**Kick-off: robotic mower that also marks sports lines**

Clubs, schools and council grounds teams mow and mark the same pitches every week and can't find the staff. We want one unattended machine for both jobs: a robotic mower with a bolt-on paint kit, working from a digital field plan. It will sell through grounds-care catalogues, about 300 a year. This is a premium product: reliability and a clean line count for more than the last saving, but waste won't be forgiven.

**Marking**
- Carry 25 litres of paint, 30 kg, in a standard canister with a DIN 61 neck.
- Paint lines 50 to 120 mm wide, the range the common sports need.
- Paint at least 2.5 km from one fill.
- Keep lines within 20 mm of their surveyed place.
- Mark for 10 hours on one charge, and recharge at a dock unaided.

**Mowing**
- Cut at least 550 mm wide, at any height from 25 to 100 mm.
- Leave an even cut at every height.

**Moving about**
- Reach 5 km/h on open ground.
- Climb, and stand safely on, a 15 degree bank with a full canister.
- Turn within its own corner of the pitch, without tearing turf.
- Pass a 1 m gate. Stay within 1.8 m long and 1.2 m high, so that it fits a small van.
- Weigh no more than 230 kg without paint.

**People and weather**
- It shares the field with the public. Touching anything, at either end, must stop travel and blade.
- A stop button must be in plain reach. The blade must stand still within 2 seconds of it.
- It works from 0 to 45 °C, in rain and on wet grass.

**Ownership**
- The customer's own mechanic must be able to take the paint kit off, and reach the fuses and electronics, with hand tools.

Processes and suppliers are open. Please come back with a layout, the load cases and an honest list of what still needs testing.

# The design

## What the pitch asks of the machine

The heaviest permitted machine is 230 + 30 = 260 kg. These cases size it:

- **Bank.** 260 × 9.81 × sin 15° = 660 N, or 54 N m at each of two 330 mm wheels.
- **Kerb.** A 40 mm edge meets a 132 mm radius front wheel at 46°, so the blow is equal parts back and up. I take 950 N each way, to be tested.
- **Foot on a bumper corner.** 800 N.
- **Rough ground.** 2.5 times the static load.

## Where wheels, paint and blade go

| Choice | Option | What the numbers say | Result |
|---|---|---|---|
| Steering | Two driven rear wheels, two front casters | Turns about its own axle | Chosen |
| | Steered axle | 876 mm wheelbase at 40° lock gives a 1,040 mm radius | Loses at pitch corners |
| Paint | Canister on the hood | Its centre lies about 30 mm ahead of the drive axle, so balance hardly changes as it empties | Chosen |
| | Trailer | 1,593 mm machine + 362 mm box = 1,955 mm | Over 1.8 m |
| Deck lift | Parallel cranks on two shafts | Deck stays level | Chosen |
| | One hinge at the front shaft | 107 mm of lift at 307 mm tilts the deck 20° | Uneven cut |
| Position | Two antennas on a hoop | 612 mm base gives heading at standstill | Chosen |
| | One antenna on a mast | No heading until it moves | Loses |

The nozzle trails 394 mm behind the axle, so it swings sideways in a pivot turn; the valve shuts during turns.

## Driving and holding on a bank

Each wheel has a 750 W, 48 V motor and a 30:1 planetary gearbox.

- **Torque:** 68 N m rated and 170 peak, against 54 for the bank. Rolling drag on soft turf draws on the peak. The gearbox is rated at 180.
- **Speed:** 96.5 rpm × π × 0.33 m = 1.67 m/s, or 6 km/h.
- **Brake:** 4 N m on the motor × 30 = 120 N m at the wheel. It is applied by spring, so a dead machine holds. Two levers on the rear wall free both brakes for pushing.
- **Bearings:** two 25 mm bore ball bearings carry the axle, so the gearbox carries little but torque.

## A frame that takes kerbs and feet

A 3 mm floor plate ties everything together. Two 40 × 30 × 3 rails run forward under it from the motor bay, and an arm of the same tube carries each on to its caster. With about 30 % of the weight in front, each rail carries 383 N at 706 mm from its gusset: 270 N m / 3,210 mm³ = 84 MPa, or 210 on a 2.5 g bump, before counting the floor. Casters swung forward make it 218, too near S235's yield of 235: the floor's share and weld fatigue must be worked out.

The kerb blow bends the 20 mm caster stem at its lower bearing: 950 × (165 + 75) = 228 N m, or about 290 MPa. S235 would yield, so the stem is S355; the nut's preload and the notch at its collar are still to be added.

Each bumper slides 40 mm on two 20 mm rods, 258 mm apart. A foot on the corner puts 800 × 498/258 = 1,544 N on the nearer rod, 52 mm from the beam: 102 MPa, where even S235 bears 235.

## Stopping before the bumper runs out

Either rod trips its switch after 2 mm. At 0.25 m/s, the relays and brakes use 11 mm and the skid on level wet grass (friction 0.35, rear wheels only) about 13 mm: 26 of the 40 mm. Nose down on a wet 15° bank it won't stop without tyres that grip better. Rubber buffers take the last 5. At full speed the skid alone is over half a metre, so 1.67 m/s is allowed only where the LiDAR sees free ground, and the LiDAR must be safety-rated for that.

## Cutting level, from 20 to 127 mm

A 635 mm blade sits directly on a 1.5 kW motor in the deck. Its driver caps it at 2,800 rpm: at the motor's 2,900 the blade's corners would reach 97 m/s, just over the 96.5 m/s usually allowed for mowers, and the cap gives 97 × 2,800 / 2,900 = 94 m/s. The deck weighs about 30 kg; through 181 mm of crank and 84 mm of lever it asks 630 N of a 2,500 N self-locking actuator. The lever has an arc slot, so the deck can ride up on its four rollers but cannot be pressed down. The skirt ends 5 mm below the blade and 7 mm outside its tips, so at high cuts a foot can reach in: the deck needs a foot guard.

## A clean edge to the line

A 110° flat-fan nozzle sprays between two rolling discs that set the line's width. The disc gap adjusts from 50 to 170 mm and the nozzle from 30 to 80 mm high. At 45 mm the fan is 2 × 45 × tan 55° = 129 mm wide, enough for a 120 mm line. Discs and nozzle rise together on one hinge. The head's plates, arms and discs, and the screws and nuts that hold them, are stainless because they live in wet paint, where zinc plating would be the first to go.

## Making 300 a year

At this volume, laser cutting and folding need no special tools. Shapes are therefore flat or plainly folded, with open corners to weld.

| Pieces | Material | Process |
|---|---|---|
| Floor, beams, bumpers, forks, deck | S235, 3 and 5 mm | Laser, fold or roll, weld, powder coat |
| Hood, console, nose, kit box | DC01, 1.5 mm | Laser, fold, weld, powder coat |
| Rails, front arms, sensor bar | S235 box tube | Saw, drill |
| Hoop 35 × 2, stays 40 × 2 | S235 tube | Bend, drill |
| Caster stems | S355 | Turn |
| Axles; wheel hubs | 42CrMo4; C45 | Turn, cut keyways |
| Axle housings | Aluminium 6061-T6 | Turn, drill |
| Blade | Wear steel, 4 mm | Laser, bend, grind |
| Spray head | Stainless 304 | Laser, fold, turn, weld |
| Spacers | Free-cutting steel | Turn, zinc plate |

Motors, gearboxes, brakes, actuators, wheels, batteries, sensors, pump, valve and canister are bought.

## Power, leads and hoses

Two 2 kWh packs feed a 125 A fuse, a keyed isolator and a contactor. Most leads pass the floor through slit grommets, which let the plugs through. The satellite antennas' leads run down inside the hoop. The blade motor's lead passes a gland and hangs in a loop that follows the deck. Paint goes from canister to strainer, pump, valve and nozzle, and the relief port returns to the canister.

## Building it and getting back in

1. Weld and coat the frame.
2. Fit the motor-bay drivers, console, bumpers and spray head.
3. Fit the drives and casters, then the deck actuator, front panel, nose and deck.
4. Add the drive wheels, floor electronics and batteries, then the rear hood.
5. Set the hoop in its sockets and bolt on its stays.
6. Clamp the paint kit to the hoop and latch on the front hood.

Once the kit's cable is unplugged, the front hood comes off by two latches with the kit in place, and opens the fuses and boards. A hatch and a belly plate open the motor bay.

## Check against the brief

| Target | Verdict |
|---|---|
| 25 litres, 30 kg | Volume met: 202 × 310 × 422 mm inside = 26 litres; the hood's strength under the kit at 2.5 g to be worked out |
| Lines 50 to 120 mm | Met: 50 to 170 |
| 2.5 km a fill | Not shown: 25 / 0.8 l/min = 31 min, 2.6 km at 5 km/h, is only 4 % over on an assumed flow; flow and coverage to be tested, and a finer tip fitted if the distance falls short |
| Within 20 mm | To be tested; a 10 mm error between the antennas moves the nozzle 12 mm, leaving 8 for all other errors, whose sum must be worked out |
| 10 hours marking | To be tested on soft turf and near 0 °C; the estimate is 340 W × 10 h = 3.4 of 4 kWh |
| Unaided docking | To be tested; contacts and guide pins are drawn, the dock isn't yet |
| Cut 550 mm wide, 25 to 100 high | Met: 635 wide, 20 to 127 high |
| Even cut | Level by geometry; finish to be tested |
| 5 km/h | Met: 6 |
| 15° bank | Brakes met, and torque for short climbs; motor heat on long, soft ones to be worked out. Grip missed on wet grass: at friction 0.35 the rear wheels, with 70 % of the weight, slide at about 14°, and sooner nose down. It needs drive tyres with more bite: nose down, with the centre of mass taken as 450 mm up, they carry 0.70 − 450/876 × tan 15° = 56 % of the weight and need a friction of at least tan 15° / 0.56 = 0.48 to hold, and more to stop. Their grip on wet grass, turf wear and tipping to be tested |
| Tight turns without tearing turf | Turns about its axle; turf wear to be tested |
| 1 m gate | Met driving forward: about 875 mm with the kit's cable loop, 855 over the tyres; casters both swung out span 1,072, so it mustn't reverse in the gate |
| 1.8 m long, 1.2 m high | Met: 1,540 long, 1,593 as the head lifts, 1,685 at worst with the casters forward too; about 1,055 high |
| 230 kg dry | Met: 187 |
| Stop on touch | Missed in three places: behind, over the middle 300 mm; outside the bumpers' 738 mm width, where caster forks, rollers and rear tyres stand out; and below the bumpers, whose lower edges are 289 mm up in front and 233 behind; the rest to be tested. Both bumpers must reach wider than the tyres and low enough to feel a foot or a child lying down, the front one ahead of the swinging casters, the rear one low only beside the spray head, which needs a contact edge in the stop circuit, just as low and behind its discs. Length, rod loads and clearance over kerbs and at the foot of a bank must then be worked out again |
| Stop button in reach | Met: one on top of the console, for the rear and left, and one on the nose, in series with it, for the front and right, where the console's is out of plain reach |
| Blade still in 2 s | Estimated 2 × 2,420 J / (293 rad/s × 10 N m) = 1.7 s; only the driver brakes it, and must do so with the contactor open; to be tested |
| Rain, 0 to 45 °C | To be tested |
| Kit and electronics by hand tools | Met: latches, wing screws and hexagon screws |
| Cost | Not costed |

The trade-offs I accept:

- **Spray head.** It stands out behind the rear bumper, so reversing is held to 0.15 m/s with the blade stopped; its missing contact edge stays open.
- **Battery access.** The packs lie under the rear hood, which comes off only after the kit, stays and hoop.
- **Mowing time.** With the blade at full load, a charge lasts nearer two hours than ten.

The model that follows doesn't yet have the changes for touch, wet banks and feet under the deck. All three hold up its release.

design.py (build123d, millimetres) builds the pieces and their assembly, and ends with product, the parts list, where each made piece names the folder of its shop programs. Part 1 of 6:

FILE: design.py
"""Autonomous sports field line marker: a zero-turn robotic mower with a bolt-on paint kit.

x points to the machine's left, y to its rear, z up. The origin is on the ground under the middle of the rear axle.
"""
from math import acos, asin, atan2, cos, degrees, hypot, radians, sin, sqrt, tan

from build123d import *


# ---------------------------------------------------------------- sizes
SKIN, LIGHT, PLATE, HEAVY, CRANK_T = 1.5, 2, 3, 5, 8  # sheet thicknesses
SEAM = 0.2  # root gap of a corner weld
EDGE_BREAK = 0.25  # on cut edges that a hand meets
CLEAR = {3: 3.4, 4: 4.5, 5: 5.5, 6: 6.6, 8: 9, 10: 11, 12: 13}  # clearance holes
PITCH = {3: 0.5, 4: 0.7, 5: 0.8, 6: 1, 8: 1.25, 10: 1.5, 12: 1.75, 16: 2}
CLINCH_HOLE = {4: 5.4, 5: 6.4, 6: 8.7}
STANDOFF_D, STANDOFF_H = 4.2, 10
BOARD_T = 1.6
K5, OVERSIZE = 0.005, 0.04  # on the radius: a bearing journal, and a bought bush, seal or spring pin before it is pressed in

# Frame
FLOOR_Z = 368
UNDER_Z = FLOOR_Z - PLATE
RAIL_W, RAIL_H, RAIL_WALL, RAIL_X, RAIL_KNEE_Y = 40, 30, 3, 235, -778
RAIL_Z = UNDER_Z - RAIL_H / 2
GUSSET_L, GUSSET_H, GUSSET_TOE = 100, 60, 6  # each side plate runs on under its rail
BAY_X, BAY_FRONT_Y, BAY_REAR_Y, BAY_LOW_Z, TAIL_Y = 245, -70, 198, 150, 240  # the motor bay under the floor
BELLY_Z, BELLY_KNEE_Y, BELLY_STEP, BELLY_LIP, BELLY_SCREW_X, BELLY_SCREW_RISE = 95, 45, (140, BAY_LOW_Z - 5), 28, 200, 16  # the bay's underside
APRON_W, APRON_H, APRON_EAR, CHEEK_X = 170, 26, 22, 166  # under the floor's front edge, and beside the hatch
SOCKET_X, SOCKET_Y, SOCKET_D, SOCKET_LOW_Z, SOCKET_TOP_Z, SOCKET_SEAT_Z = 328, -320, 50, 308, 488, 340
SOCKET_SCREW_Z = (430, 468)
OUTRIGGER_X, OUTRIGGER_FACE, OUTRIGGER_WING, OUTRIGGER_H = 365, 40, 105, 44
BEAM_Z, BEAM_FRONT_Y, BEAM_REAR_Y, BEAM_H = 334, -998, -925, 42
BEAM_W = BEAM_REAR_Y - BEAM_FRONT_Y
REAR_BEAM_Z, BAY_WALL_Y = 278, 168  # the rear bumper slides over this beam, toward the wall that stands on it
HATCH_W, HATCH_H, HATCH_Z, HATCH_LAP, HATCH_SCREW = 324, 76, 322, (36, 14), (139, 308)
MOUNT_HOLES, ARM_SCREWS = ((140, 338), (150, 314), (178, 258)), (62, 94)  # tapped for attachments: y and z on a side plate, and distances from a swivel

# Bumpers; their own origin lies on the face of the beam that carries them, level with the underside of their top
BUMPER_REACH, BUMPER_DEPTH, BUMPER_H, BUMPER_END_H, BUMPER_TRAVEL, BUMPER_GAP = 68, 54, 49, 28, 40, 1
BUMPER_X, BUMPER_KINK_X, BUMPER_TAPER_X, BUMPER_SWEEP = 369, 313, 215, 20
BUMPER_BOLT_X, BUMPER_BOLT_Y, BUMPER_YAW = 129, 52, 3.2  # the screws stand at the outer side of the top, ahead of the stroke
GUIDE_DROP, GUIDE_D, GUIDE_FLAT, GUIDE_THREAD, GUIDE_HOLE, GUIDE_FLANGE = 26, 20, 8, 15, 23, 2  # the rods bear 800 N on a corner at 100 MPa
BUMPER_POST_D, FLAG_L, ROD_STOP, SWITCH_GAP, SWITCH_L = 20, 28, (6.4, 26, 6), 2, 42
BUFFER_X, BUFFER_D, BUFFER_L, BUFFER_STUD = 50, 25, 30, 15  # rubber takes the last 5 of the stroke
GUIDE_L = BUMPER_BOLT_Y + BUMPER_POST_D / 2 + BEAM_W + GUIDE_FLANGE
SPRING_X, SPRING_D, SPRING_WIRE, SPRING_FREE, SPRING_COILS, PEG_BASE = 95, 32, 2.3, 76, 4.5, 2  # a pair gives 62 N at rest and 230 right in
SPRING_FITTED = BUMPER_REACH - PLATE - 2 * PEG_BASE
HAT_D, HAT_L, HAT_FLANGE, HAT_BRIM = 12, 3.4, 2, 16.5  # top-hat bush of the bumpers, the spray head's hinge and the shield discs

# Casters
SWIVEL_X, SWIVEL_Y, TRAIL, CASTER_R, CASTER_W = 329, -951, 75, 132, 98
SLEEVE_D, SLEEVE_Z, SLEEVE_H, UPPER_BEARING = 55, 291, 130, 101
FORK_W, FORK_Z, FORK_FRONT, FORK_REAR, FORK_LIP, FORK_TIP_R = 150, 286, -45, 48, 29, 25
CASTER_HUB, COPE_LAND = 70, 16
ARM_ANGLE = degrees(atan2(SWIVEL_X - RAIL_X, RAIL_KNEE_Y - SWIVEL_Y))
ARM_L = hypot(SWIVEL_X - RAIL_X, RAIL_KNEE_Y - SWIVEL_Y)

# Wheel drives; stations are measured outward from the centre plane
WHEEL_R, TYRE_W, WHEEL_X, RATIO = 165, 160, 346.5, 30
BRAKE_AT, MOTOR_AT, REDUCER_AT, HOUSING_AT = 26, 62, 160, BAY_X + HEAVY
INNER_BEARING_AT, OUTER_BEARING_AT, HUB_AT, RIM_AT, AXLE_AT = 257, 297, 312, 350, 212
HOUSING_PCD, MOTOR_PCD, BRAKE_PCD, ENCODER_PCD, WHEEL_PCD, SPIGOT_D, PILOT_D = 108, 120, 72, 54, 80, 70, 84
DRIVE_KEY_AT, HUB_KEY_AT, KEY_L = 231, 333, 32
SEAL_BORE, SEAL_D, SEAL_W, HUB_COLLAR = 45, 58, 7, (25.2, 33, 3)
RELEASE_X, RELEASE_Z, RELEASE_L, HUB_CAP_D = 184, 300, 56, 44
BRAKE_FLAT, BRAKE_HUB_AT, BRAKE_DISC_AT, ENCODER_FLAT, RELEASE_R = 6.5, (38, 58), (49, 55), 3.5, 72

# Deck, its lift and the blade
DECK_Y, DECK_R, DECK_TOP_Z, DECK_LOW_Z, BAND_H = -428, 329, 226, 122, 20
BAND_NOTCHES, BAND_NOTCH = 28, (36, 3)  # the band's stitch welds lie in notches of its top edge
WELL_R, WELL_Z, BLADE_MOTOR_PCD = 115, 190, 180
BLADE_L, BLADE_W, BLADE_T, BLADE_Z, BLADE_EDGE, BLADE_BEVEL, BLADE_LAND, BLADE_BOLT_X = 635, 60, 4, 127, 120, 30, 0.4, 29
WING_ROOT, WING_L, WING_ANGLE, WING_BEND = 40, 30, 30, 16
ROLLER_D, ROLLER_W, ROLLER_Z, ROLLER_DY, ROLLER_FACE_X = 125, 64, 175, 157, (331, 355)
ROLLER_BRACKET_W, ROLLER_BRACKET_H = 60, 62
ROCK_Y, CRANK_L, CRANK_ANGLE, CRANK_X, LIFT = (-735, -439), 188, 15.5, 150, 107
ROCK_D, ROCK_BORE, PIVOT_D, BUSH_D, BUSH_L, BUSH_SEAT = 25, 13, 12, 14, 8, 10
ROCK_L, RAIL_SLEEVE, WELD_CHAMFER = 2 * (RAIL_X - RAIL_W / 2 - 1.5), (PIVOT_D + 0.3, 17.8, RAIL_W), 1.5
TRUNNION_DY, TRUNNION_Z = CRANK_L * cos(radians(CRANK_ANGLE)), RAIL_Z - CRANK_L * sin(radians(CRANK_ANGLE))
HANGER_X, TIE_X, TRUNNION_D, TRUNNION_FLAT, FOOT_H, FOOT_T = 180, 208, 25, 10, 26, 4
LEVER_L, LEVER_ANGLE, LEVER_DISC, LIFT_BASE_Y, DECK_FLOAT = 90, 20.5, 88, -725, 28  # the deck floats by so many degrees of its cranks
LEVER_Y, LEVER_Z = ROCK_Y[1] - LEVER_L * sin(radians(LEVER_ANGLE)), RAIL_Z + LEVER_L * cos(radians(LEVER_ANGLE))
CRANK_SLOT, LEVER_SLOT = (CRANK_T + 8, 36), (CRANK_T + 3, LEVER_DISC - 2)  # in the floor

# Hood: corners of its outer skin on the left side
HOOD_Z = FLOOR_Z + 4
HOOD_NOSE, HOOD_CHIN, HOOD_PEAK, HOOD_HEEL = (225, -764, 520), (294, -720, HOOD_Z), (250, -212, 585), (262, 112, HOOD_Z)
HOOD_TAIL_Y, HOOD_FALL, HOOD_BROW = HOOD_HEEL[1], 6.2, (150, -722)
CORD_D, STRIP_SQUEEZE = 4, 0.8  # seals
POCKET_W, POCKET_H = 78, 148
SILL_Y, SILL_L, SILL_W, SILL_RISE, HOOD_PIN_SPAN, HOOD_PIN_D, HOOD_PIN_L, HOOD_PIN_SPIGOT = -55, 270, 28, 6, 230, 12, 24, 8
LATCH_Y, LATCH_PIN_Z, LATCH_STAND = (-662, -8), 352, 16

# Front panel, nose and console
PANEL_FOOT, PANEL_TOP_Y, PANEL_GAP = (153, -770), -790, 3
NOSE_TIP, NOSE_ROOT, NOSE_BAND_Z, NOSE_BAND = (81, -1026), (133, -792), 508, 13
NOSE_CROWN, NOSE_RIDGE, NOSE_HEEL_Y = (49, -1016, 531), (-768, 556), -735
TRAY_X, TRAY_Z, TRAY_H, GUIDE_PIN_D, GUIDE_PIN_L, GUIDE_PIN_Z = 62, 461, 42, 14, 70, 402
GUIDE_PIN_Y = NOSE_TIP[1] + 13
LAMP_X, LAMP_Z, LAMP_LEAN, LAMP_L, LAMP_W = 221, 447, 25, 128, 24
CONSOLE_X, CONSOLE_FRONT_Y, CONSOLE_TOP, CONSOLE_CREASE_Z = 212, 118, (160, 621), 420
CONSOLE_SLOPE = degrees(atan2(CONSOLE_TOP[1] - CONSOLE_CREASE_Z, TAIL_Y - CONSOLE_TOP[0]))
WINDOW_W, WINDOW_H, WINDOW_DROP = 266, 156, 110
SCREEN_LAP, SCREEN_GASKET, BACK_GASKET = 10, (3, 2), (2, 1.6)  # each gasket free and squeezed
BACK_Y = CONSOLE_FRONT_Y - BACK_GASKET[1]
SCREEN_LID_W, SCREEN_LID_DROP, SCREEN_LID_L, SCREEN_LID_H, SCREEN_HINGE_X = 296, 26, 182, 9, 99
GRIP_L, GRIP_ANGLE, ARCH_X, ARCH_Z = 20, 35, 170, 500
HINGE_W, HINGE_LEAF, HINGE_T, HINGE_HOLE = 40, 17, 4, (11, 10.5)

# Hoop, stays and sensors
HOOP_D, HOOP_WALL, HOOP_Z, HOOP_BEND = 35, 2, 844, 95
BAR_L, BAR_W, BAR_H, BAR_WALL, LEAD_HOLE = 674, 40, 20, 1.5, 16  # a lead's hole passes its TNC or M12 plug
BAR_Z = HOOP_Z + HOOP_D / 2 + BAR_H
POST_X, POST_D, POST_H, STUD_D, STUD_PITCH = 306, 38, 35, 15.875, 2.309  # 5/8-11 UNC survey stud
STUD_L, STUD_RELIEF_D, STUD_RELIEF_W = 18, 12.8, 4
RECEIVER_Y, LIDAR_Y = -330, -380
STAY_D, STAY_WALL, STAY_FOOT, STAY_BEND, STAY_Z, STAY_FALL, STAY_START = 40, 2, (235, 143), 80, 712, 14.6, 30
STAY_RUN = hypot(SOCKET_X - STAY_FOOT[0], STAY_FOOT[1] - SOCKET_Y)
STAY_YAW = degrees(atan2(STAY_FOOT[1] - SOCKET_Y, STAY_FOOT[0] - SOCKET_X))
STAY_BOLTS, STAY_PLUG_H, STAY_SLEEVE = (48, 74), 4, (CLEAR[6], 11.8, STAY_D)
YOKE_T, YOKE_Z, YOKE_H, YOKE_L, CLAMP_Z, CLAMP_REACH = 2.5, 667, 73, 88, 638, 35
YOKE_W, YOKE_HOLES = STAY_D + 2 * YOKE_T, ((32, 731), (32, 689), (63, 724))
TIE_Z, TIE_W, TIE_T, TIE_REACH = 445, 4.8, 1.2, STAY_D / 2 + 2.5  # the cable tie on the left stay
HOOP_SCREW_X = (-70, 36, 90, 110)
BAR_COVER_X, BAR_COVER_H, BAR_COVER_SPAN, BAR_COVER_PILOT = 190, 42, 240, 3.8

# Paint kit; the box's own origin is the middle of its front lower edge
KIT_X, KIT_L, KIT_H, KIT_FOOT, KIT_OVERHANG, KIT_RAISED = 217, 362, 191, 9, 45, (55, -60, 40)
KIT_LID_H, KIT_HINGE_Y, KIT_NOTCH = 21, (68, 290), (85, 56)
KIT_BRACKET_Y, KIT_BRACKET_H, KIT_BRACKET_T, KIT_BRACKET_HOLES = -195, 36, 4, ((-218, 0), (-236, 0), (-224, 94))  # y, and height over the clamp
PLINTH, PLINTH_Y, PLINTH_WALL = (404, 20, 10), 16, 1.5
HANDLE_Y, HANDLE_Z, HANDLE_SPAN = 180, 162, 120
CAN_W, CAN_L, CAN_H, CAN_X, CAN_NECK_Y = 206, 314, 426, -108, 100
CAN_Y, CAN_NECK_H = KIT_L - SKIN - 2 - CAN_L / 2, 32

# Spray head. All of it swings on one hinge under the rear bumper; it stands with its discs on the grass.
HEAD_X, HEAD_Z, HEAD_Y, HEAD_H, HEAD_LIP = 150, 222, 422, 44, 14
SWING_Y, SWING_Z, SWING_X, SWING_T, SWING_RANGE = 278, 200, 113, 4, (-8, 56)  # the top of the range clears the foot of a 20 degree bank
HINGE_X = HEAD_X - (LIGHT + HAT_L) / 2
EAR_X = HINGE_X + HAT_L + 1.6
SHIELD_PIN, SHIELD_BASE, SHIELD_ACTUATOR_X = (SWING_Y, SWING_Z - 32), (408, SWING_Z), 136
SHIELD_PIN_D, SHIELD_PIN_HOLE, SHIELD_FLOAT = 10, 8.2, 29
SHIELD_THREAD, SHIELD_THREAD_L, SHIELD_BASE_PIN_L, SHIELD_EYE_PIN_L = 8, 13, 20, 25  # shoulder screws ISO 7379
CROSS_BAR, DISC_ARM_L, DISC_ARM_ANGLE, DISC_ARM_W, DISC_ARM_T, DISC_CLAMP_END = 10, 83, 40, 24, 5, 21.5
CROSS_X, CROSS_Y, DISC_Z, SQUARE_BORE = SWING_X + SWING_T, 340, 72, CROSS_BAR + 0.3
DISC_D, LINE_W, LINE_RANGE = 140, 106, (50, 170)
DISC_BEARING_AT, DISC_FLANGE, DISC_SEAT, DISC_EYE = PLATE + HAT_FLANGE, (30.5, 1.5), 27.98, 38  # a flanged 6001 in an N7 seat
DISC_STACK = DISC_BEARING_AT + DISC_FLANGE[1]
KNOB_Y, LANCE_Y, LANCE_D, LANCE_Z, LANCE_L, GUIDE_H, CARRIER_T, NOZZLE_RANGE = 366, 394, 12, 140, 150, 24, 8, (30, 80)
CARRIER_Z, NOZZLE_TRAVEL = HEAD_Z - LIGHT - GUIDE_H - CARRIER_T, NOZZLE_RANGE[1] - NOZZLE_RANGE[0]

# Electrics
BATTERY, BATTERY_X, BATTERY_Y, BATTERY_HOLES, UNIT_FOOT = (186, 356, 157), 108, -112, (140, 376), 3
DRIVER, DRIVER_HOLES = (140, 95, 45), (156, 70)
# Each terminal of a driver: its place along the case and from its front edge, and its diameter
DRIVER_PLUGS = {"plus": (-56, 15, 16), "minus": (-30, 15, 16), "motor": (0, 15, 28), "encoder": (23, 15, 11), "bus in": (40, 15, 11), "bus out": (57, 15, 11), "enable": (57, 40, 11)}
COMPUTER, COMPUTER_HOLES = (150, 105, 50), (166, 80)
SMALL_HOLES, CONVERTER_SIZE, PLUG_D, PLUG_H = 76, (62, 80, 32), 11, 10
BATTERY_PLUG_Z, BOOT_D, BOOT_H, CONTACTOR_H, CONTACTOR_STUDS = 122, 16, 12, 56, 26
# Covered terminal blocks: size, pitch of the terminals, their number along and across; the screws stand 14 further apart than the case is long
FUSE_BLOCK, PLUS_BLOCK, MINUS_BLOCK = ((112, 36, 36), 22, 5, 1), ((124, 36, 30), 24, 5, 1), ((124, 52, 30), 24, 5, 2)
ISOLATOR_W, ISOLATOR_H, ISOLATOR_STUDS = 56, 42, 28
MOTOR_PLUG, BRAKE_PLUG, ENCODER_PLUG, BLADE_PLUG = (64, 110), (50, 31), (30, 14), (88, 82)  # radius and station
CONTROLLER, CONTROLLER_HOLES, COVER_H, COVER_SPAN = (150, 130), (140, 120), 45, 194
COVER_X, COVER_Y, ENTRY_T = CONTROLLER[0] / 2 + 7, CONTROLLER[1] / 2 + 16, 6
# Where each socket stands along the board, and on which edge
# Sockets are keyed: two on a board have the same series and pin count only if they have the same pin-out
CONTROLLER_SOCKETS = {"power": (-54, 1), "front stop": (-42, 1), "deck": (-30, 1), "contactor": (-6, 1), "front bumper": (11, 1), "kit bus": (28, 1), "computer": (42, 1), "blade enable": (57, 1),
                      "right lamp": (-58, -1), "left lamp": (-48, -1), "rain": (-37, -1), "stop": (-23, -1), "rear bumper": (-7, -1), "right enable": (9, -1), "left enable": (25, -1),
                      "right brake": (38, -1), "left brake": (56, -1)}
CONTROLLER_LEADS = {**dict.fromkeys(CONTROLLER_SOCKETS, 4), "power": 6, "deck": 6, "contactor": 5, "rain": 3}  # diameters
KIT_BOARD, KIT_BOARD_HOLES = (110, 80), (100, 70)
KIT_SOCKETS = {"switch": (-32, 32), "supply": (-12, 32), "level": (12, 32), "shield": (32, 32), "pump": (-20, -32), "valve": (20, -32)}
KIT_LEADS = {"switch": 5, "supply": 7, "level": 3, "shield": 5, "pump": 5, "valve": 4}
KIT_COVER, KIT_COVER_SPAN, KIT_ENTRY, KIT_ENTRY_Y, GASKET_T = (126, 96, 30), 146, (86, 12), 32, 2
PUMP_HOLES, PORT_X, PORT_Z, PUMP_PORT_Y, VALVE_PORT_Y, RELIEF = (80, 60), 22, 50, 110, -36, (-12, 90)

# ---------------------------------------------------------------- helpers
UP, DOWN, LEFT, RIGHT, REAR, FRONT = Rot(0, 0, 0), Rot(180, 0, 0), Rot(0, 90, 0), Rot(0, -90, 0), Rot(-90, 0, 0), Rot(90, 0, 0)
STANDING, HANGING = (Align.CENTER, Align.CENTER, Align.MIN), (Align.CENTER, Align.CENTER, Align.MAX)
SIDES = (1, -1)


def sind(angle):
    return sin(radians(angle))


def cosd(angle):
    return cos(radians(angle))


def tand(angle):
    return tan(radians(angle))


def circle(pcd, count, z=0.0, start=45):
    """Places on a bolt circle."""
    return [Rot(0, 0, start + 360 * k / count) * Pos(pcd / 2, 0, z) for k in range(count)]


def grid(dx, dy, z=0.0):
    """Places at the corners of a rectangle, or at the ends of a line if a side is 0."""
    return [Pos(x, y, z) for y in sorted({-dy / 2, dy / 2}) for x in sorted({-dx / 2, dx / 2})]


def on(frames, *places):
    """Every place in every frame."""
    return [frame * place for frame in frames for place in places]


def pair(x, y, z, yaw=0.0):
    """A frame on the left with its x outward, and its twin on the right."""
    return [Pos(x, y, z) * Rot(0, 0, yaw), Pos(-x, y, z) * Rot(0, 0, 180 - yaw)]


def flipped(points):
    return [(-p[0], *p[1:]) for p in points]


def both_sides(points):
    """A symmetric outline from its left half."""
    return list(points) + flipped(points)[::-1]


def on_plane(corners, *point):
    """The point with its one missing coordinate chosen so that it lies in the plane of three corners."""
    a, b, c = map(Vector, corners)
    normal, k = tuple((b - a).cross(c - a)), point.index(None)
    known = Vector([v or 0 for v in point])
    return tuple((a - known).dot(Vector(normal)) / normal[k] if v is None else v for v in point)


def tangent(point, centre, r, side):
    """Where a line from a point touches a circle."""
    dx, dy = point[0] - centre[0], point[1] - centre[1]
    angle = atan2(dy, dx) + side * acos(r / hypot(dx, dy))
    return centre[0] + r * cos(angle), centre[1] + r * sin(angle)


def boss(d, h, *places, mode=Mode.ADD):
    with Locations(*places or [UP]):
        Cylinder(d / 2, h, align=STANDING, mode=mode)


def drill(d, depth, *places):
    with Locations(*places or [UP]):
        Cylinder(d / 2, depth, align=HANGING, mode=Mode.SUBTRACT)


def pierce(d, *places, reach=6):
    """Holes through a sheet that lies on either side of the places."""
    with Locations(*places):
        Cylinder(d / 2, 2 * reach, mode=Mode.SUBTRACT)


def block(x0, x1, y0, y1, z0, z1, mode=Mode.ADD):
    with Locations(((x0 + x1) / 2, (y0 + y1) / 2, (z0 + z1) / 2)):
        Box(abs(x1 - x0), abs(y1 - y0), abs(z1 - z0), mode=mode)


def outline(points, plane=Plane.XY):
    """A face from corners (u, v) or (u, v, radius)."""
    face = Face(Wire.make_polygon([p[:2] for p in points]))
    for p in points:
        if len(p) > 2:
            face = face.fillet_2d(p[2], [face.vertices().sort_by_distance((*p[:2], 0))[0]])
    return plane * (face if face.normal_at().Z > 0 else -face)


def section(points):
    """A half section (radius, z) to revolve about Z."""
    return outline(points, Plane.XZ)


def link(*eyes):
    """The outline of a flat link drawn taut round its eyes (u, v, radius), which go round anticlockwise."""
    touch = []
    for a, b in zip(eyes, eyes[1:] + eyes[:1]):
        angle = atan2(b[1] - a[1], b[0] - a[0]) - acos((a[2] - b[2]) / hypot(b[0] - a[0], b[1] - a[1]))
        touch.append([Vector(e[0] + e[2] * cos(angle), e[1] + e[2] * sin(angle)) for e in (a, b)])
    edges = []
    for (start, end), (onward, _) in zip(touch, touch[1:] + touch[:1]):
        edges += [Edge.make_line(start, end), Edge.make_tangent_arc(end, end - start, onward)]
    return Face(Wire(edges))


def folded(facets, t, r, out, beside=(), edge_break=0):
    """A sheet of thickness t folded to inner radius r from the facets of its outer skin, each a list of corners.

    out is the outer side of the first facet. Every later facet is folded from the first earlier one that shares an edge
    with it; other shared edges, and those shared with the facets beside it, are left as open corner seams. The cut edges are broken by edge_break.
    """
    loops = [[Vector(p) for p in facet] for facet in (*facets, *beside)]
    sides = lambda loop: list(zip(loop, loop[1:] + loop[:1]))
    normal = lambda loop: sum((a.cross(b) for a, b in sides(loop)), Vector()).normalized()

    def shared(i, j):
        return [(k, m) for k, (a, b) in enumerate(sides(loops[i])) for m, (c, d) in enumerate(sides(loops[j]))
                if (a - d).length + (b - c).length < 1e-4 or (a - c).length + (b - d).length < 1e-4]

    if normal(loops[0]).dot(Vector(out)) < 0:
        loops[0].reverse()
    back, folds = [[0.0] * len(loop) for loop in loops], []
    for j in range(1, len(loops)):
        for n, i in enumerate(i for i in range(min(j, len(facets))) if shared(i, j)):
            k, m = shared(i, j)[0]
            if (loops[i][k] - loops[j][m]).length < 1e-4:
                loops[j].reverse()
                k, m = shared(i, j)[0]
            a, b = sides(loops[i])[k]
            angle = normal(loops[i]).get_angle(normal(loops[j]))
            convex = normal(loops[i]).cross(normal(loops[j])).dot(b - a) > 0
            is_fold = n == 0 and j < len(facets)
            back[i][k] = back[j][m] = (r + t * convex) * tand(angle / 2) if is_fold else t * tand(angle / 2) + SEAM / 2
            if is_fold:
                folds.append((i, k, j, m, angle, convex))
    flats = []
    for loop, steps in zip(loops[:len(facets)], back):
        inward = [normal(loop).cross(b - a).normalized() for a, b in sides(loop)]
        flats.append([p + (inward[k - 1] * (steps[k - 1] - steps[k] * c) + inward[k] * (steps[k] - steps[k - 1] * c)) / (1 - c * c)
                      for k, p in enumerate(loop) for c in [inward[k - 1].dot(inward[k])]])
    solids = [Solid.extrude(Face(Wire.make_polygon(flat)), normal(flat) * -t) for flat in flats]
    for i, flat in enumerate(flats if edge_break else []):
        bent = [fold[end + 1] for fold in folds for end in (0, 2) if fold[end] == i]
        free = [(a + b) / 2 - normal(flat) * depth for k, (a, b) in enumerate(sides(flat)) if k not in bent for depth in (0, t)]
        if free:
            solids[i] = solids[i].chamfer(edge_break, None, [solids[i].edges().sort_by_distance(middle)[0] for middle in free])
    for i, k, j, m, angle, convex in folds:
        (a, b), (c, d), n = sides(flats[i])[k], sides(flats[j])[m], normal(flats[i])
        way = (b - a).normalized()
        p, q = a + way * max(0, (d - a).dot(way)), b + way * min(0, (c - b).dot(way))
        axis = Axis(p - n * (r + t), way) if convex else Axis(p + n * r, -way)
        solids.append(Solid.revolve(Face(Wire.make_polygon([p, q, q - n * t, p - n * t])), angle, axis))
    return solids[0].fuse(*solids[1:], tol=1e-4).clean()


def cut_edges(sheet):
    """The edges where the two skins of a sheet piece meet its cut outline."""
    skins, edges = list(sheet.faces().sort_by(SortBy.AREA)[-2:]), ShapeList()
    borders = [(face, face.edges()) for face in sheet.faces()]
    for skin in skins:
        for edge in skin.outer_wire().edges():
            beside = next((face for face, border in borders if face != skin and edge in border), skin)
            if skin.normal_at(edge @ 0.5).dot(beside.normal_at(edge @ 0.5)) < 0.999:
                edges.append(edge)
            elif beside not in skins:
                skins.append(beside)
    return edges


def deburred(sheet, shortest=10):
    """A sheet piece that is too large for the tumbler, with the edges of its outline broken. Bend reliefs and clinch holes stay as cut."""
    with BuildPart() as piece:
        add(sheet)
        chamfer([edge for edge in cut_edges(piece.part) if edge.length > shortest], EDGE_BREAK)
    return piece.part


def flange(a, b, way):
    """The facet of a plain flange that stands on the edge from a to b."""
    return [a, b, Vector(b) + Vector(way), Vector(a) + Vector(way)]


def channel(w, l, h, t, r):
    """A U with its web on z = 0 and its legs hanging down at both ends of x."""
    web = both_sides([(w / 2, -l / 2, 0), (w / 2, l / 2, 0)])
    return folded([web, flange(*web[:2], (0, 0, -h)), flange(*web[2:], (0, 0, -h))], t, r, (0, 0, 1))


# ---------------------------------------------------------------- frames and hole patterns
def hood_top(x, y, lift=0.0):
    """A point of the hood's front top, or of the panel's lip that continues it."""
    return x, y, HOOD_NOSE[2] + (y - HOOD_NOSE[1]) * (HOOD_PEAK[2] - HOOD_NOSE[2]) / (HOOD_PEAK[1] - HOOD_NOSE[1]) + lift


HOOD_HIP = on_plane((HOOD_NOSE, HOOD_CHIN, HOOD_PEAK), None, -202, HOOD_Z)
HOOD_TAIL = on_plane((HOOD_PEAK, HOOD_HIP, HOOD_HEEL), None, HOOD_TAIL_Y, HOOD_PEAK[2] - (HOOD_TAIL_Y - HOOD_PEAK[1]) * tand(HOOD_FALL))
FLANKS = ((HOOD_CHIN, HOOD_HIP), (HOOD_HIP, HOOD_HEEL))  # lower edges of the hood's front and rear sides


def flank_frames(k, y):
    """Both frames on the lower edge of a hood side at y, x outward, and the side's lean from upright."""
    (x0, y0, _), (x1, y1, _) = FLANKS[k]
    frames = pair(x0 + (x1 - x0) * (y - y0) / (y1 - y0), y, HOOD_Z, -degrees(atan2(x1 - x0, y1 - y0)))
    peak = (frames[0].inverse() * Pos(HOOD_PEAK)).position
    return frames, degrees(atan2(-peak.X, peak.Z))


def latch_frames(leaning):
    """The four latch pins; z is upright, or leans with the hood."""
    found = [flank_frames(k, y) for k, y in enumerate(LATCH_Y)]
    drop = HOOD_Z - LATCH_PIN_Z
    return [frame * Pos(LATCH_STAND / cosd(lean) + drop * tand(lean), 0, -drop) * Rot(0, -lean * leaning, 0) for frames, lean in found for frame in frames]


POCKETS, FLANK_LEAN = flank_frames(0, SOCKET_Y + 2)
SILL_EDGES, SILL_LEAN = flank_frames(1, SILL_Y)
SILLS = on(SILL_EDGES, Pos(-(SILL_RISE + LIGHT) * tand(SILL_LEAN) - SKIN / cosd(SILL_LEAN) - SILL_W / 2, 0, SILL_RISE))
HOOD_PINS = on(SILLS, *grid(0, HOOD_PIN_SPAN, FLOOR_Z - HOOD_Z - SILL_RISE))
PANEL_CHIN, PANEL_CORNER = (HOOD_CHIN[0], HOOD_CHIN[1] - PANEL_GAP - 1, FLOOR_Z), hood_top(HOOD_NOSE[0], HOOD_NOSE[1] - PANEL_GAP)
WING = ((*PANEL_FOOT, FLOOR_Z), PANEL_CHIN, PANEL_CORNER)
PANEL_BROW = on_plane(WING, None, *hood_top(0, PANEL_TOP_Y)[1:])
PANEL_LEAN = degrees(atan2(PANEL_FOOT[1] - PANEL_TOP_Y, PANEL_BROW[2] - FLOOR_Z))
HOOD_RISE = degrees(atan2(HOOD_PEAK[2] - HOOD_NOSE[2], HOOD_PEAK[1] - HOOD_NOSE[1]))


def on_panel(x, z):
    """A place on the front panel's face, z outward."""
    return Pos(x, PANEL_FOOT[1] - (z - FLOOR_Z) * tand(PANEL_LEAN), z) * Rot(90 + PANEL_LEAN, 0, 0)


def on_lip(x, y):
    return Pos(hood_top(x, y)) * Rot(HOOD_RISE, 0, 0)


def lamp_frame(side):
    a, b, c = (Vector(p[0] * side, *p[1:]) for p in WING)
    x, y, z = on_plane(WING, LAMP_X, None, LAMP_Z)
    return Plane((x * side, y, z), (b - a) * side, (b - a).cross(c - a) * side).location * Rot(0, 0, LAMP_LEAN * side)


LAMPS = [lamp_frame(side) for side in SIDES]
LAMP_HOLES = grid(44, 0)
ROD_ANTENNAS = [on_lip(138 * side, -750) for side in SIDES]
RAIN_SENSOR, RAIN_HOLES = on_lip(-172, -763) * Rot(0, 0, -24), grid(30, 0)
KIT_SUPPLY, EARTH_STUD = on_panel(-72, 425), on_lip(202, -764)
NOSE_SEATS = [on_panel(36 * side, TRAY_Z + 23) for side in SIDES]
NOSE_WAY, NOSE_WAY_D = on_panel(0, TRAY_Z + 23), 18
NOSE_STOP = Pos(0, *NOSE_CROWN[1:]) * Rot(degrees(atan2(NOSE_RIDGE[1] - NOSE_CROWN[2], NOSE_RIDGE[0] - NOSE_CROWN[1])), 0, 0) * Pos(0, 150, 0)  # the front stop button, on top of the nose
CONTACT_BLOCK, CONTACT_HOLES = Pos(0, -905, TRAY_Z) * DOWN, grid(0, 150)
PANEL_SEATS = [Pos(x, PANEL_FOOT[1] + 17, FLOOR_Z) for x in (-115, 0, 115)]

SLOPE = Pos(0, *CONSOLE_TOP) * Rot(0, 0, 180) * Rot(CONSOLE_SLOPE, 0, 0)  # on the console's face: y up the slope, z outward
SCREEN, SCREEN_STUDS = SLOPE * Pos(0, -WINDOW_DROP, 0), grid(WINDOW_W + 40, WINDOW_H - 16) + grid(WINDOW_W + 40, 0)
BEZEL, SCREEN_PLUGS = SCREEN * Pos(0, 0, -SKIN - SCREEN_GASKET[1]), [Pos(0, 0, -24), Pos(100, -20, -24)]  # to the computer, and to the power button
SCREEN_HINGES = [SLOPE * Pos(x * SCREEN_HINGE_X, 2 - SCREEN_LID_DROP, SCREEN_LID_H) for x in SIDES]
LID_CATCH, CATCH_HOLES = SLOPE * Pos(0, -202, 0), grid(30, 0)
STOP_BUTTON, POWER_BUTTON = (Pos(side * 184, (CONSOLE_FRONT_Y + CONSOLE_TOP[0]) / 2, CONSOLE_TOP[1]) for side in SIDES)
ISOLATOR, CHARGE_SOCKET = (Pos(-CONSOLE_X, 184, z) * RIGHT for z in (425, 490))  # on the console's right side
RELEASES = [Pos(side * RELEASE_X, BAY_WALL_Y, RELEASE_Z) * REAR * Rot(0, 0, 90 - 90 * side) for side in SIDES]  # levers that free the brakes, x outward
BELLY_SEATS = [Pos(side * BELLY_SCREW_X, y, z + BELLY_SCREW_RISE) * facing for y, z, facing in ((BAY_FRONT_Y, BELLY_Z, FRONT), (BAY_REAR_Y, BELLY_STEP[1], REAR)) for side in SIDES]
HATCH = Pos(0, BAY_WALL_Y, HATCH_Z) * REAR
HATCH_SEATS = [Pos(side * HATCH_SCREW[0], BAY_WALL_Y, HATCH_SCREW[1]) * REAR for side in SIDES]
ARM_MOUNTS = on(pair(SWIVEL_X, SWIVEL_Y, FLOOR_Z, 90 + ARM_ANGLE), *[Pos(x, 0, 0) for x in ARM_SCREWS])
CONSOLE_SEATS = [Pos(side * (CONSOLE_X - 16), y, FLOOR_Z) for side in SIDES for y in (146, 218)]
BACK_SEATS = [Pos(x, CONSOLE_FRONT_Y, CONSOLE_TOP[1] - 14) * FRONT for x in (-140, 0, 140)]
FIXED_HOLES, MOVING_HOLES = ([Pos(x * HINGE_HOLE[0], y * HINGE_HOLE[1], 0) for x in SIDES] for y in SIDES)

BUMPERS = [Pos(0, BEAM_FRONT_Y, BEAM_Z + BUMPER_GAP) * Rot(0, 0, 180), Pos(0, BAY_REAR_Y, REAR_BEAM_Z + BUMPER_GAP)]  # y outward


def on_beams(x, y, facing):
    """Two places on each bumper's beam, level with the guide rods."""
    return on(BUMPERS, *[Pos(side * x, y, -GUIDE_DROP) * facing for side in SIDES])


GUIDE_MOUTHS, GUIDE_TAILS = on_beams(BUMPER_BOLT_X, 0, REAR), on_beams(BUMPER_BOLT_X, -BEAM_W, FRONT)
BUMPER_SWITCHES, BUMPER_SPRINGS = on_beams(BUMPER_BOLT_X + FLAG_L, -BEAM_W, FRONT), on_beams(SPRING_X, 0, REAR)
BUFFERS = on_beams(BUFFER_X, 0, REAR)
SWIVELS = [Pos(side * SWIVEL_X, SWIVEL_Y, 0) for side in SIDES]
CASTER_AXLES = on(SWIVELS, Pos(0, TRAIL, CASTER_R) * LEFT)
AXLES = on(pair(0, 0, WHEEL_R), LEFT)  # z outward
SOCKETS = pair(SOCKET_X, SOCKET_Y, 0)
STAYS = pair(SOCKET_X, SOCKET_Y, 0, STAY_YAW)  # x runs from the hoop's leg to the stay's foot
STAY_HOLES = [Pos(x, 0, STAY_Z - x * tand(STAY_FALL)) * FRONT for x in STAY_BOLTS]
STAY_FEET = pair(*STAY_FOOT, FLOOR_Z)
RECEIVER, RECEIVER_HOLES = Pos(0, RECEIVER_Y, BAR_Z + PLATE), [Pos(x * 48, y, 0) for x in SIDES for y in (-24, 46)]
LIDAR, LIDAR_HOLES = Pos(0, LIDAR_Y, BAR_Z) * DOWN, grid(48, 36)

DECK = Pos(0, DECK_Y, 0)
ROCKS = [Pos(0, y, RAIL_Z) for y in ROCK_Y]
HANGERS = [frame for y in ROCK_Y for frame in pair(HANGER_X, y + TRUNNION_DY, 0)]
ROLLERS = [frame * Pos(0, 0, ROLLER_Z) * LEFT for x, dy in zip(ROLLER_FACE_X, (-ROLLER_DY, ROLLER_DY)) for frame in pair(x, DECK_Y + dy, 0)]

KIT = Pos(0, *HOOD_PEAK[1:]) * Rot(-HOOD_FALL, 0, 0) * Pos(0, -KIT_OVERHANG, KIT_FOOT)
KIT_HINGES = [Pos(KIT_X, y, KIT_H) * LEFT * Rot(0, 0, -90) for y in KIT_HINGE_Y]  # y down the wall, z outward
HANDLES = [Pos(side * KIT_X, HANDLE_Y, HANDLE_Z) * Rot(0, 90 * side, 90) for side in SIDES]
KIT_SOCKET, KIT_OUTLET, KIT_LEAD = (Pos(KIT_X, y, z) * LEFT for y, z in ((282, 108), (330, 96), (306, 80)))
KIT_FEET = [Pos(side * x, y, 0) for x, y in ((200, 62), (168, 338)) for side in SIDES]  # near the hood's creases
KIT_SWITCH = Pos(186, KIT_L, 168) * REAR
STRAINER, STRAINER_HOLES = Pos(58, KIT_L - SKIN, 163) * FRONT, grid(0, 36)
PUMP, VALVE = Pos(80, 125, SKIN), Pos(80 + PORT_X, 312, SKIN)
VALVE_HOLES = [Pos(20 * side, 18 * side, 0) for side in SIDES]
KIT_BOARD_AT = Pos(0, 130, 125) * LEFT * Rot(0, 0, 90)  # on the partition
KIT_BRACKETS = [Pos(side * (SOCKET_X - CLAMP_REACH), SOCKET_Y, CLAMP_Z) for side in SIDES]
BRACKET_SEATS = [Pos(side * KIT_X, y, CLAMP_Z + z) * Rot(0, 90 * side, 0) for side in SIDES for y, z in KIT_BRACKET_HOLES]
CANISTER = KIT * Pos(CAN_X, CAN_Y, SKIN)

SWING = Pos(0, SWING_Y, SWING_Z)
CROSS = Pos(0, CROSS_Y, DISC_Z + DISC_ARM_L * sind(DISC_ARM_ANGLE)) * Rot(-DISC_ARM_ANGLE, 0, 0)  # y toward the discs
DISC_ARMS = [CROSS * Rot(0, 90 - 90 * side, 0) * Pos(LINE_W / 2 + DISC_STACK, 0, 0) for side in SIDES]  # x outward
DISCS = on(DISC_ARMS, Pos(-DISC_STACK, DISC_ARM_L, 0) * LEFT)
SHIELD_SPAN = hypot(SHIELD_PIN[0] - SHIELD_BASE[0], SHIELD_PIN[1] - SHIELD_BASE[1])
SHIELD_ACTUATOR = Pos(SHIELD_ACTUATOR_X, *SHIELD_BASE) * Rot(degrees(atan2(SHIELD_BASE[0] - SHIELD_PIN[0], SHIELD_PIN[1] - SHIELD_BASE[1])), 0, 0)
HEAD_SEATS = [Pos(x, BAY_REAR_Y, HEAD_Z - 29) * REAR for x in (-120, -45, 45, 120)]

# Units on the floor and in the motor bay
BATTERIES = [Pos(side * BATTERY_X, BATTERY_Y, FLOOR_Z) for side in SIDES]
# Each wheel's driver hangs on the far side of the bay, which leaves its motor's lead room to bend
DRIVERS = [Pos(-side * 112, BAY_FRONT_Y + PLATE, 300) * REAR for side in SIDES] + [Pos(-185, -655, FLOOR_Z) * Rot(0, 0, 180)]
COMPUTER_AT, CONTROLLER_AT = Pos(120, -364, FLOOR_Z), Pos(145, -585, FLOOR_Z) * Rot(0, 0, 90)
MINUS_BAR, FUSE, BUSBARS = Pos(-134, -338, FLOOR_Z), Pos(-116, -394, FLOOR_Z), [Pos(-125, y, FLOOR_Z) for y in (-480, -540)]  # the live busbar, then the switched one
CONTACTOR, CONVERTER = Pos(-235, -420, FLOOR_Z), Pos(-248, -535, FLOOR_Z) * Rot(0, 0, 180)
BATTERY_SEATS = on(BATTERIES, *grid(*BATTERY_HOLES))
BAY_SEATS = on(DRIVERS[:2], *grid(*DRIVER_HOLES))
UNIT_SEATS = [*on(DRIVERS[2:], *grid(*DRIVER_HOLES)), *on([COMPUTER_AT], *grid(*COMPUTER_HOLES)), *on([CONTACTOR, CONVERTER], *grid(SMALL_HOLES, 0)),
              *on([FUSE], *grid(FUSE_BLOCK[0][0] + 14, 0)), *on([MINUS_BAR, *BUSBARS], *grid(PLUS_BLOCK[0][0] + 14, 0))]
COVER_SEATS = on([CONTROLLER_AT], *grid(COVER_SPAN, 0))
# Each way through the floor, and the leads that its grommet grips: their places from its middle, and their diameters
BLADE_WAY, HOOP_WAY, BAY_WAY, TAIL_WAY, NOSE_FLOOR_WAY = (40, -480), (278, -238), (0, 104), (70, 104), (-76, -720)
BLADE_LEAD, ANTENNA_LEAD, LIDAR_LEAD, RECEIVER_LEAD, NOSE_LEAD = 17, (0, 3.5, 3), (0, -2, 4), (0, -2, 5), (0, 10, 4)
BAY_LEADS = {"left plus": (-5, -5, 6), "right plus": (5, -5, 6), "left minus": (-5, 4, 6), "right minus": (5, 4, 6), "bus": (0, 10, 4)}
TAIL_LEADS = {"left brake": (2, -10, 4), "right brake": (-3, -5, 4), "left enable": (-8, 0, 4), "right enable": (6, 4, 4), "rear bumper": (0, 10, 4)}
GLAND_AT, *GROMMETS = [Pos(*place, FLOOR_Z) for place in (BLADE_WAY, HOOP_WAY, *flipped([HOOP_WAY]), BAY_WAY, TAIL_WAY, NOSE_FLOOR_WAY)]
GROMMET_HOLE, GLAND_THREAD = 32, 10
CRANK_SLOTS = [Pos(side * CRANK_X, y, FLOOR_Z) for side in SIDES for y in ROCK_Y]


# ---------------------------------------------------------------- frame
def make_floor():
    edge = [(PANEL_FOOT[0], PANEL_FOOT[1] - 2), (HOOD_CHIN[0] + 4, HOOD_CHIN[1] - 6), (SOCKET_X, SOCKET_Y - OUTRIGGER_WING),
            (OUTRIGGER_X, SOCKET_Y - OUTRIGGER_FACE), (OUTRIGGER_X, SOCKET_Y + OUTRIGGER_FACE), (HOOD_HIP[0] + 4, HOOD_HIP[1]),
            (HOOD_HEEL[0] + 4, HOOD_HEEL[1]), (BAY_X + 12, BAY_REAR_Y - 16), (CONSOLE_X + 5, TAIL_Y, 8)]
    with BuildPart() as floor:
        with BuildSketch(Plane.XY.offset(UNDER_Z)):
            add(outline(both_sides(edge)))
            with Locations(*pair(SWIVEL_X, SWIVEL_Y, 0, 90 + ARM_ANGLE)):  # cover strips of the front arms, ringing the sleeves
                Rectangle(ARM_L + 45, RAIL_W + 8, align=(Align.MIN, Align.CENTER))
                Circle(SLEEVE_D / 2 + 6)
            with Locations(*[(side * CRANK_X, y) for side in SIDES for y in ROCK_Y]):  # room for the crank bosses
                RectangleRounded(*CRANK_SLOT, 3, mode=Mode.SUBTRACT)
            with Locations((0, ROCK_Y[1])):  # slot of the lift lever
                RectangleRounded(*LEVER_SLOT, 1.5, mode=Mode.SUBTRACT)
        extrude(amount=PLATE)
        pierce(SLEEVE_D + 0.4, *on(SWIVELS, Pos(0, 0, FLOOR_Z)))
        pierce(SOCKET_D + 0.4, *on(SOCKETS, Pos(0, 0, FLOOR_Z)))
        pierce(GROMMET_HOLE, *GROMMETS)
        pierce(GROMMET_HOLE + 0.4, GLAND_AT)
        pierce(HOOD_PIN_SPIGOT + 0.2, *HOOD_PINS)
        pierce(CLINCH_HOLE[6], *BATTERY_SEATS)
        pierce(CLINCH_HOLE[5], *UNIT_SEATS, *COVER_SEATS)
        pierce(STANDOFF_D, *on([CONTROLLER_AT], *grid(*CONTROLLER_HOLES)))
        pierce(CLEAR[6], *PANEL_SEATS, *CONSOLE_SEATS)
        pierce(CLEAR[8], *STAY_FEET)
        pierce(5, *ARM_MOUNTS)
    return floor.part


def make_slot_cover():
    """Shuts a crank's slot against clippings."""
    with BuildPart() as cover:
        with BuildSketch():
            RectangleRounded(CRANK_SLOT[0] + 4, CRANK_SLOT[1] + 4, 3)
        extrude(amount=PLATE)
    return cover.part


def box_tube(length):
    """Frame tube along x from 0."""
    with BuildPart() as tube:
        with BuildSketch(Plane.YZ):
            RectangleRounded(RAIL_W, RAIL_H, RAIL_WALL + 1)
            RectangleRounded(RAIL_W - 2 * RAIL_WALL, RAIL_H - 2 * RAIL_WALL, 1, mode=Mode.SUBTRACT)
        extrude(amount=length)
    return tube.part


def make_rail():
    """From the mitre with the front arm, at its origin, back to the motor bay."""
    with BuildPart() as rail:
        add(Pos(-20, 0, 0) * box_tube(BAY_FRONT_Y - RAIL_KNEE_Y + 20))
        split(bisect_by=Plane.YZ.rotated((0, 0, ARM_ANGLE / 2)))
        pierce(RAIL_SLEEVE[1] + 0.2, *[Pos(y - RAIL_KNEE_Y, 0, 0) * REAR for y in ROCK_Y], reach=RAIL_W)
    return rail.part


def make_rail_sleeve():
    """Takes the pull of a lift rod's nut across the rail; it is welded in its chamfers and dressed flush."""
    with BuildPart() as sleeve:
        add(ring(*RAIL_SLEEVE))
        chamfer(sleeve.edges().filter_by(GeomType.CIRCLE).sort_by(SortBy.RADIUS)[-2:], WELD_CHAMFER)
    return sleeve.part


def make_front_arm():
    with BuildPart() as arm:
        add(Pos(-20, 0, 0) * box_tube(ARM_L - COPE_LAND + 20))
        split(bisect_by=Plane.YZ.rotated((0, 0, ARM_ANGLE / 2)))
        pierce(SLEEVE_D, Pos(ARM_L, 0, 0), reach=RAIL_H)
        pierce(8, *[Pos(ARM_L - x, 0, 0) for x in ARM_SCREWS], reach=RAIL_H)  # clear of the screws above, and drains below
    return arm.part

def make_side_plate():
    """Drawn in y and z; its inner face lies on x = 0. Its gusset is welded to the rail on both sides and round the toe, and its front edge shuts the rail's end."""
    seat, toe = UNDER_Z - RAIL_H, BAY_FRONT_Y - GUSSET_L
    gusset = [(BAY_FRONT_Y, seat), (toe, seat), (toe, seat - GUSSET_TOE), (BAY_FRONT_Y, seat - GUSSET_H, 20)]
    edge = [(BAY_FRONT_Y, UNDER_Z), *gusset, (BAY_FRONT_Y, BELLY_Z, 4), (BELLY_KNEE_Y, BELLY_Z, 20), (*BELLY_STEP, 20), (BAY_REAR_Y, BELLY_STEP[1], 4),
            (BAY_REAR_Y, REAR_BEAM_Z, 4), (BAY_WALL_Y, REAR_BEAM_Z, 2.5), (BAY_WALL_Y, UNDER_Z)]
    axle = Pos(0, 0, WHEEL_R) * LEFT
    with BuildPart() as plate:
        extrude(outline(edge, Plane.YZ), amount=HEAVY)
        pierce(PILOT_D + 0.4, axle)
        pierce(CLEAR[6], *on([axle], *circle(HOUSING_PCD, 2, start=0)))
        pierce(CLEAR[8], *on([axle], *circle(HOUSING_PCD, 4)))
        pierce(6, *[Pos(0, y, z) * LEFT for y, z in MOUNT_HOLES])
    return plate.part


def make_bay_front():
    with BuildPart() as plate:
        block(-BAY_X, BAY_X, BAY_FRONT_Y, BAY_FRONT_Y + PLATE, BELLY_Z + 4, UNDER_Z)
        pierce(CLINCH_HOLE[5], *BAY_SEATS)
        pierce(CLEAR[6], *BELLY_SEATS[:2])
    return plate.part


def make_belly_plate():
    """Shuts the motor bay under the brakes and encoders. Its lips stand inside the walls, so that water runs off outside, and it drains under the gearboxes."""
    x, front, rear, (step_y, step_z) = BAY_X - 1, BAY_FRONT_Y + PLATE, BAY_REAR_Y - PLATE, BELLY_STEP
    corners = [(x, y, z) for y, z in ((front, BELLY_Z + BELLY_LIP), (front, BELLY_Z), (BELLY_KNEE_Y - 3, BELLY_Z), (step_y, step_z), (rear, step_z), (rear, step_z + BELLY_LIP))]
    lip, bottom, *rising = [both_sides([a, b]) for a, b in zip(corners, corners[1:])]
    with BuildPart() as plate:
        add(folded([bottom, lip, *rising], SKIN, SKIN, (0, 0, -1)))
        pierce(CLINCH_HOLE[6], *BELLY_SEATS)
        pierce(6, *grid(2 * BELLY_SCREW_X, 0, BELLY_Z))
    return plate.part


def make_front_apron():
    """Stiffens the floor's front edge. Its ears end ahead of the rockshaft"""
    with BuildPart() as apron:
        add(channel(APRON_W, APRON_H, APRON_EAR, LIGHT, LIGHT))
        pierce(6, Pos(0, 0, 7 - APRON_EAR) * LEFT, reach=APRON_W)
    return apron.part


def make_hatch_cheek():
    """Drawn in y and z; it props the floor under the console, clear of the rear bumper."""
    low, tip = REAR_BEAM_Z + 10, BAY_WALL_Y + 22
    with BuildPart() as cheek:
        extrude(outline([(BAY_WALL_Y, UNDER_Z), (BAY_WALL_Y, low), (tip, low, 4), (tip, UNDER_Z)], Plane.YZ), amount=PLATE)
    return cheek.part


def make_bay_rear():
    with BuildPart() as plate:
        block(-BAY_X, BAY_X, BAY_WALL_Y - PLATE, BAY_WALL_Y, REAR_BEAM_Z, UNDER_Z)
        with BuildSketch(HATCH):
            RectangleRounded(HATCH_W - 2 * HATCH_LAP[0], HATCH_H - 2 * HATCH_LAP[1], 8)
        extrude(amount=-PLATE, mode=Mode.SUBTRACT)
        pierce(CLINCH_HOLE[5], *HATCH_SEATS)
        pierce(12.4, *RELEASES)
    return plate.part


def make_hatch():
    """Covers the hand hole to the motor bay."""
    with BuildPart() as hatch:
        with BuildSketch():
            RectangleRounded(HATCH_W, HATCH_H, 5)
        extrude(amount=SKIN)
        pierce(CLEAR[5], *on([HATCH.inverse()], *HATCH_SEATS))
    return hatch.part


def make_rear_beam():
    """A channel as wide as the front beam; its outer flange runs on down and carries the spray head."""
    top = both_sides([(BAY_X, BAY_REAR_Y, REAR_BEAM_Z), (BAY_X, BAY_REAR_Y - BEAM_W, REAR_BEAM_Z)])
    with BuildPart() as beam:
        add(folded([top, flange(top[0], top[-1], (0, 0, BAY_LOW_Z - REAR_BEAM_Z)), flange(top[1], top[2], (0, 0, -BEAM_H))], PLATE, PLATE, (0, 0, 1)))
        pierce(CLEAR[6], *HEAD_SEATS, *BUFFERS[2:], *BELLY_SEATS[2:])
        pierce(GUIDE_HOLE, *GUIDE_MOUTHS[2:], *GUIDE_TAILS[2:])
        pierce(12.4, *BUMPER_SWITCHES[2:])
        pierce(10, *on([high(REAR_BEAM_Z - FLOOR_Z)], *STAY_FEET, *CONSOLE_SEATS[::2]))  # for the driver
    return beam.part


SOLE_END_X = SWIVEL_X - SLEEVE_D / 2
BEAM_END_X, BEAM_WAY_D = SOLE_END_X - SEAM, 16
BEAM_WAY = Pos(-215, BEAM_REAR_Y, BEAM_Z - BEAM_H / 2 - 2) * REAR  # for the switches' lead


def make_front_beam():
    top = both_sides([(BEAM_END_X, BEAM_FRONT_Y, BEAM_Z), (SWIVEL_X, SWIVEL_Y - 20, BEAM_Z), (SWIVEL_X, SWIVEL_Y + 10, BEAM_Z), (BEAM_END_X, BEAM_REAR_Y, BEAM_Z)])
    with BuildPart() as beam:
        add(folded([top, flange(top[0], top[-1], (0, 0, -BEAM_H)), flange(top[3], top[4], (0, 0, -BEAM_H))], PLATE, PLATE, (0, 0, 1)))
        pierce(SLEEVE_D + 0.4, *on(SWIVELS, Pos(0, 0, BEAM_Z)), reach=BEAM_H + 1)
        pierce(GUIDE_HOLE, *GUIDE_MOUTHS[:2], *GUIDE_TAILS[:2])
        pierce(12.4, *BUMPER_SWITCHES[:2])
        pierce(CLEAR[6], *BUFFERS[:2])
        pierce(BEAM_WAY_D, BEAM_WAY)
    return beam.part


def make_beam_sole():
    """Shuts the front beam into a box, which bears the twist of a foot on the bumper's corner. Its notches let a spanner in, and water out."""
    front, rear, low, top, relief = BEAM_FRONT_Y + PLATE + 0.2, BEAM_REAR_Y - PLATE - 0.2, BEAM_Z - BEAM_H, BEAM_Z - PLATE, PLATE + 0.5
    ear = [(SOLE_END_X, y, z) for y, z in ((front, low), (rear, low), (rear, top - relief), (rear - relief, top), (front + relief, top), (front, top - relief))]
    with BuildPart() as sole:
        add(folded([both_sides(ear[:2]), ear, flipped(ear)], PLATE, PLATE, (0, 0, -1)))
        with BuildSketch(Plane.XY.offset(low)):
            with Locations(*[(side * (BUMPER_BOLT_X + FLAG_L), rear) for side in SIDES]):
                SlotOverall(92, 30, rotation=90)
            with Locations(*[(side * BUFFER_X, front) for side in SIDES]):
                SlotOverall(48, 28, rotation=90)
        extrude(amount=PLATE, mode=Mode.SUBTRACT)
    return sole.part


def make_outrigger():
    """The skirt round a hoop socket; its origin is on the socket's axis, under the floor."""
    x = OUTRIGGER_X - SOCKET_X
    face = [(x, -OUTRIGGER_FACE, 0), (x, OUTRIGGER_FACE, 0), (x, OUTRIGGER_FACE, -OUTRIGGER_H), (x, -OUTRIGGER_FACE, -OUTRIGGER_H)]
    wings = [[(x, s * OUTRIGGER_FACE, 0), (x, s * OUTRIGGER_FACE, -OUTRIGGER_H), (0, s * OUTRIGGER_WING, -20), (0, s * OUTRIGGER_WING, 0)] for s in SIDES]
    with BuildPart() as skirt:
        add(folded([face, *wings], PLATE, PLATE, (1, 0, 0)))
        extrude(outline([(-26, -7, 3), (26, -7, 3), (0, 5 - OUTRIGGER_H, 3)], Plane.YZ.offset(x)), amount=-PLATE, mode=Mode.SUBTRACT)  # lashing eye
    return skirt.part
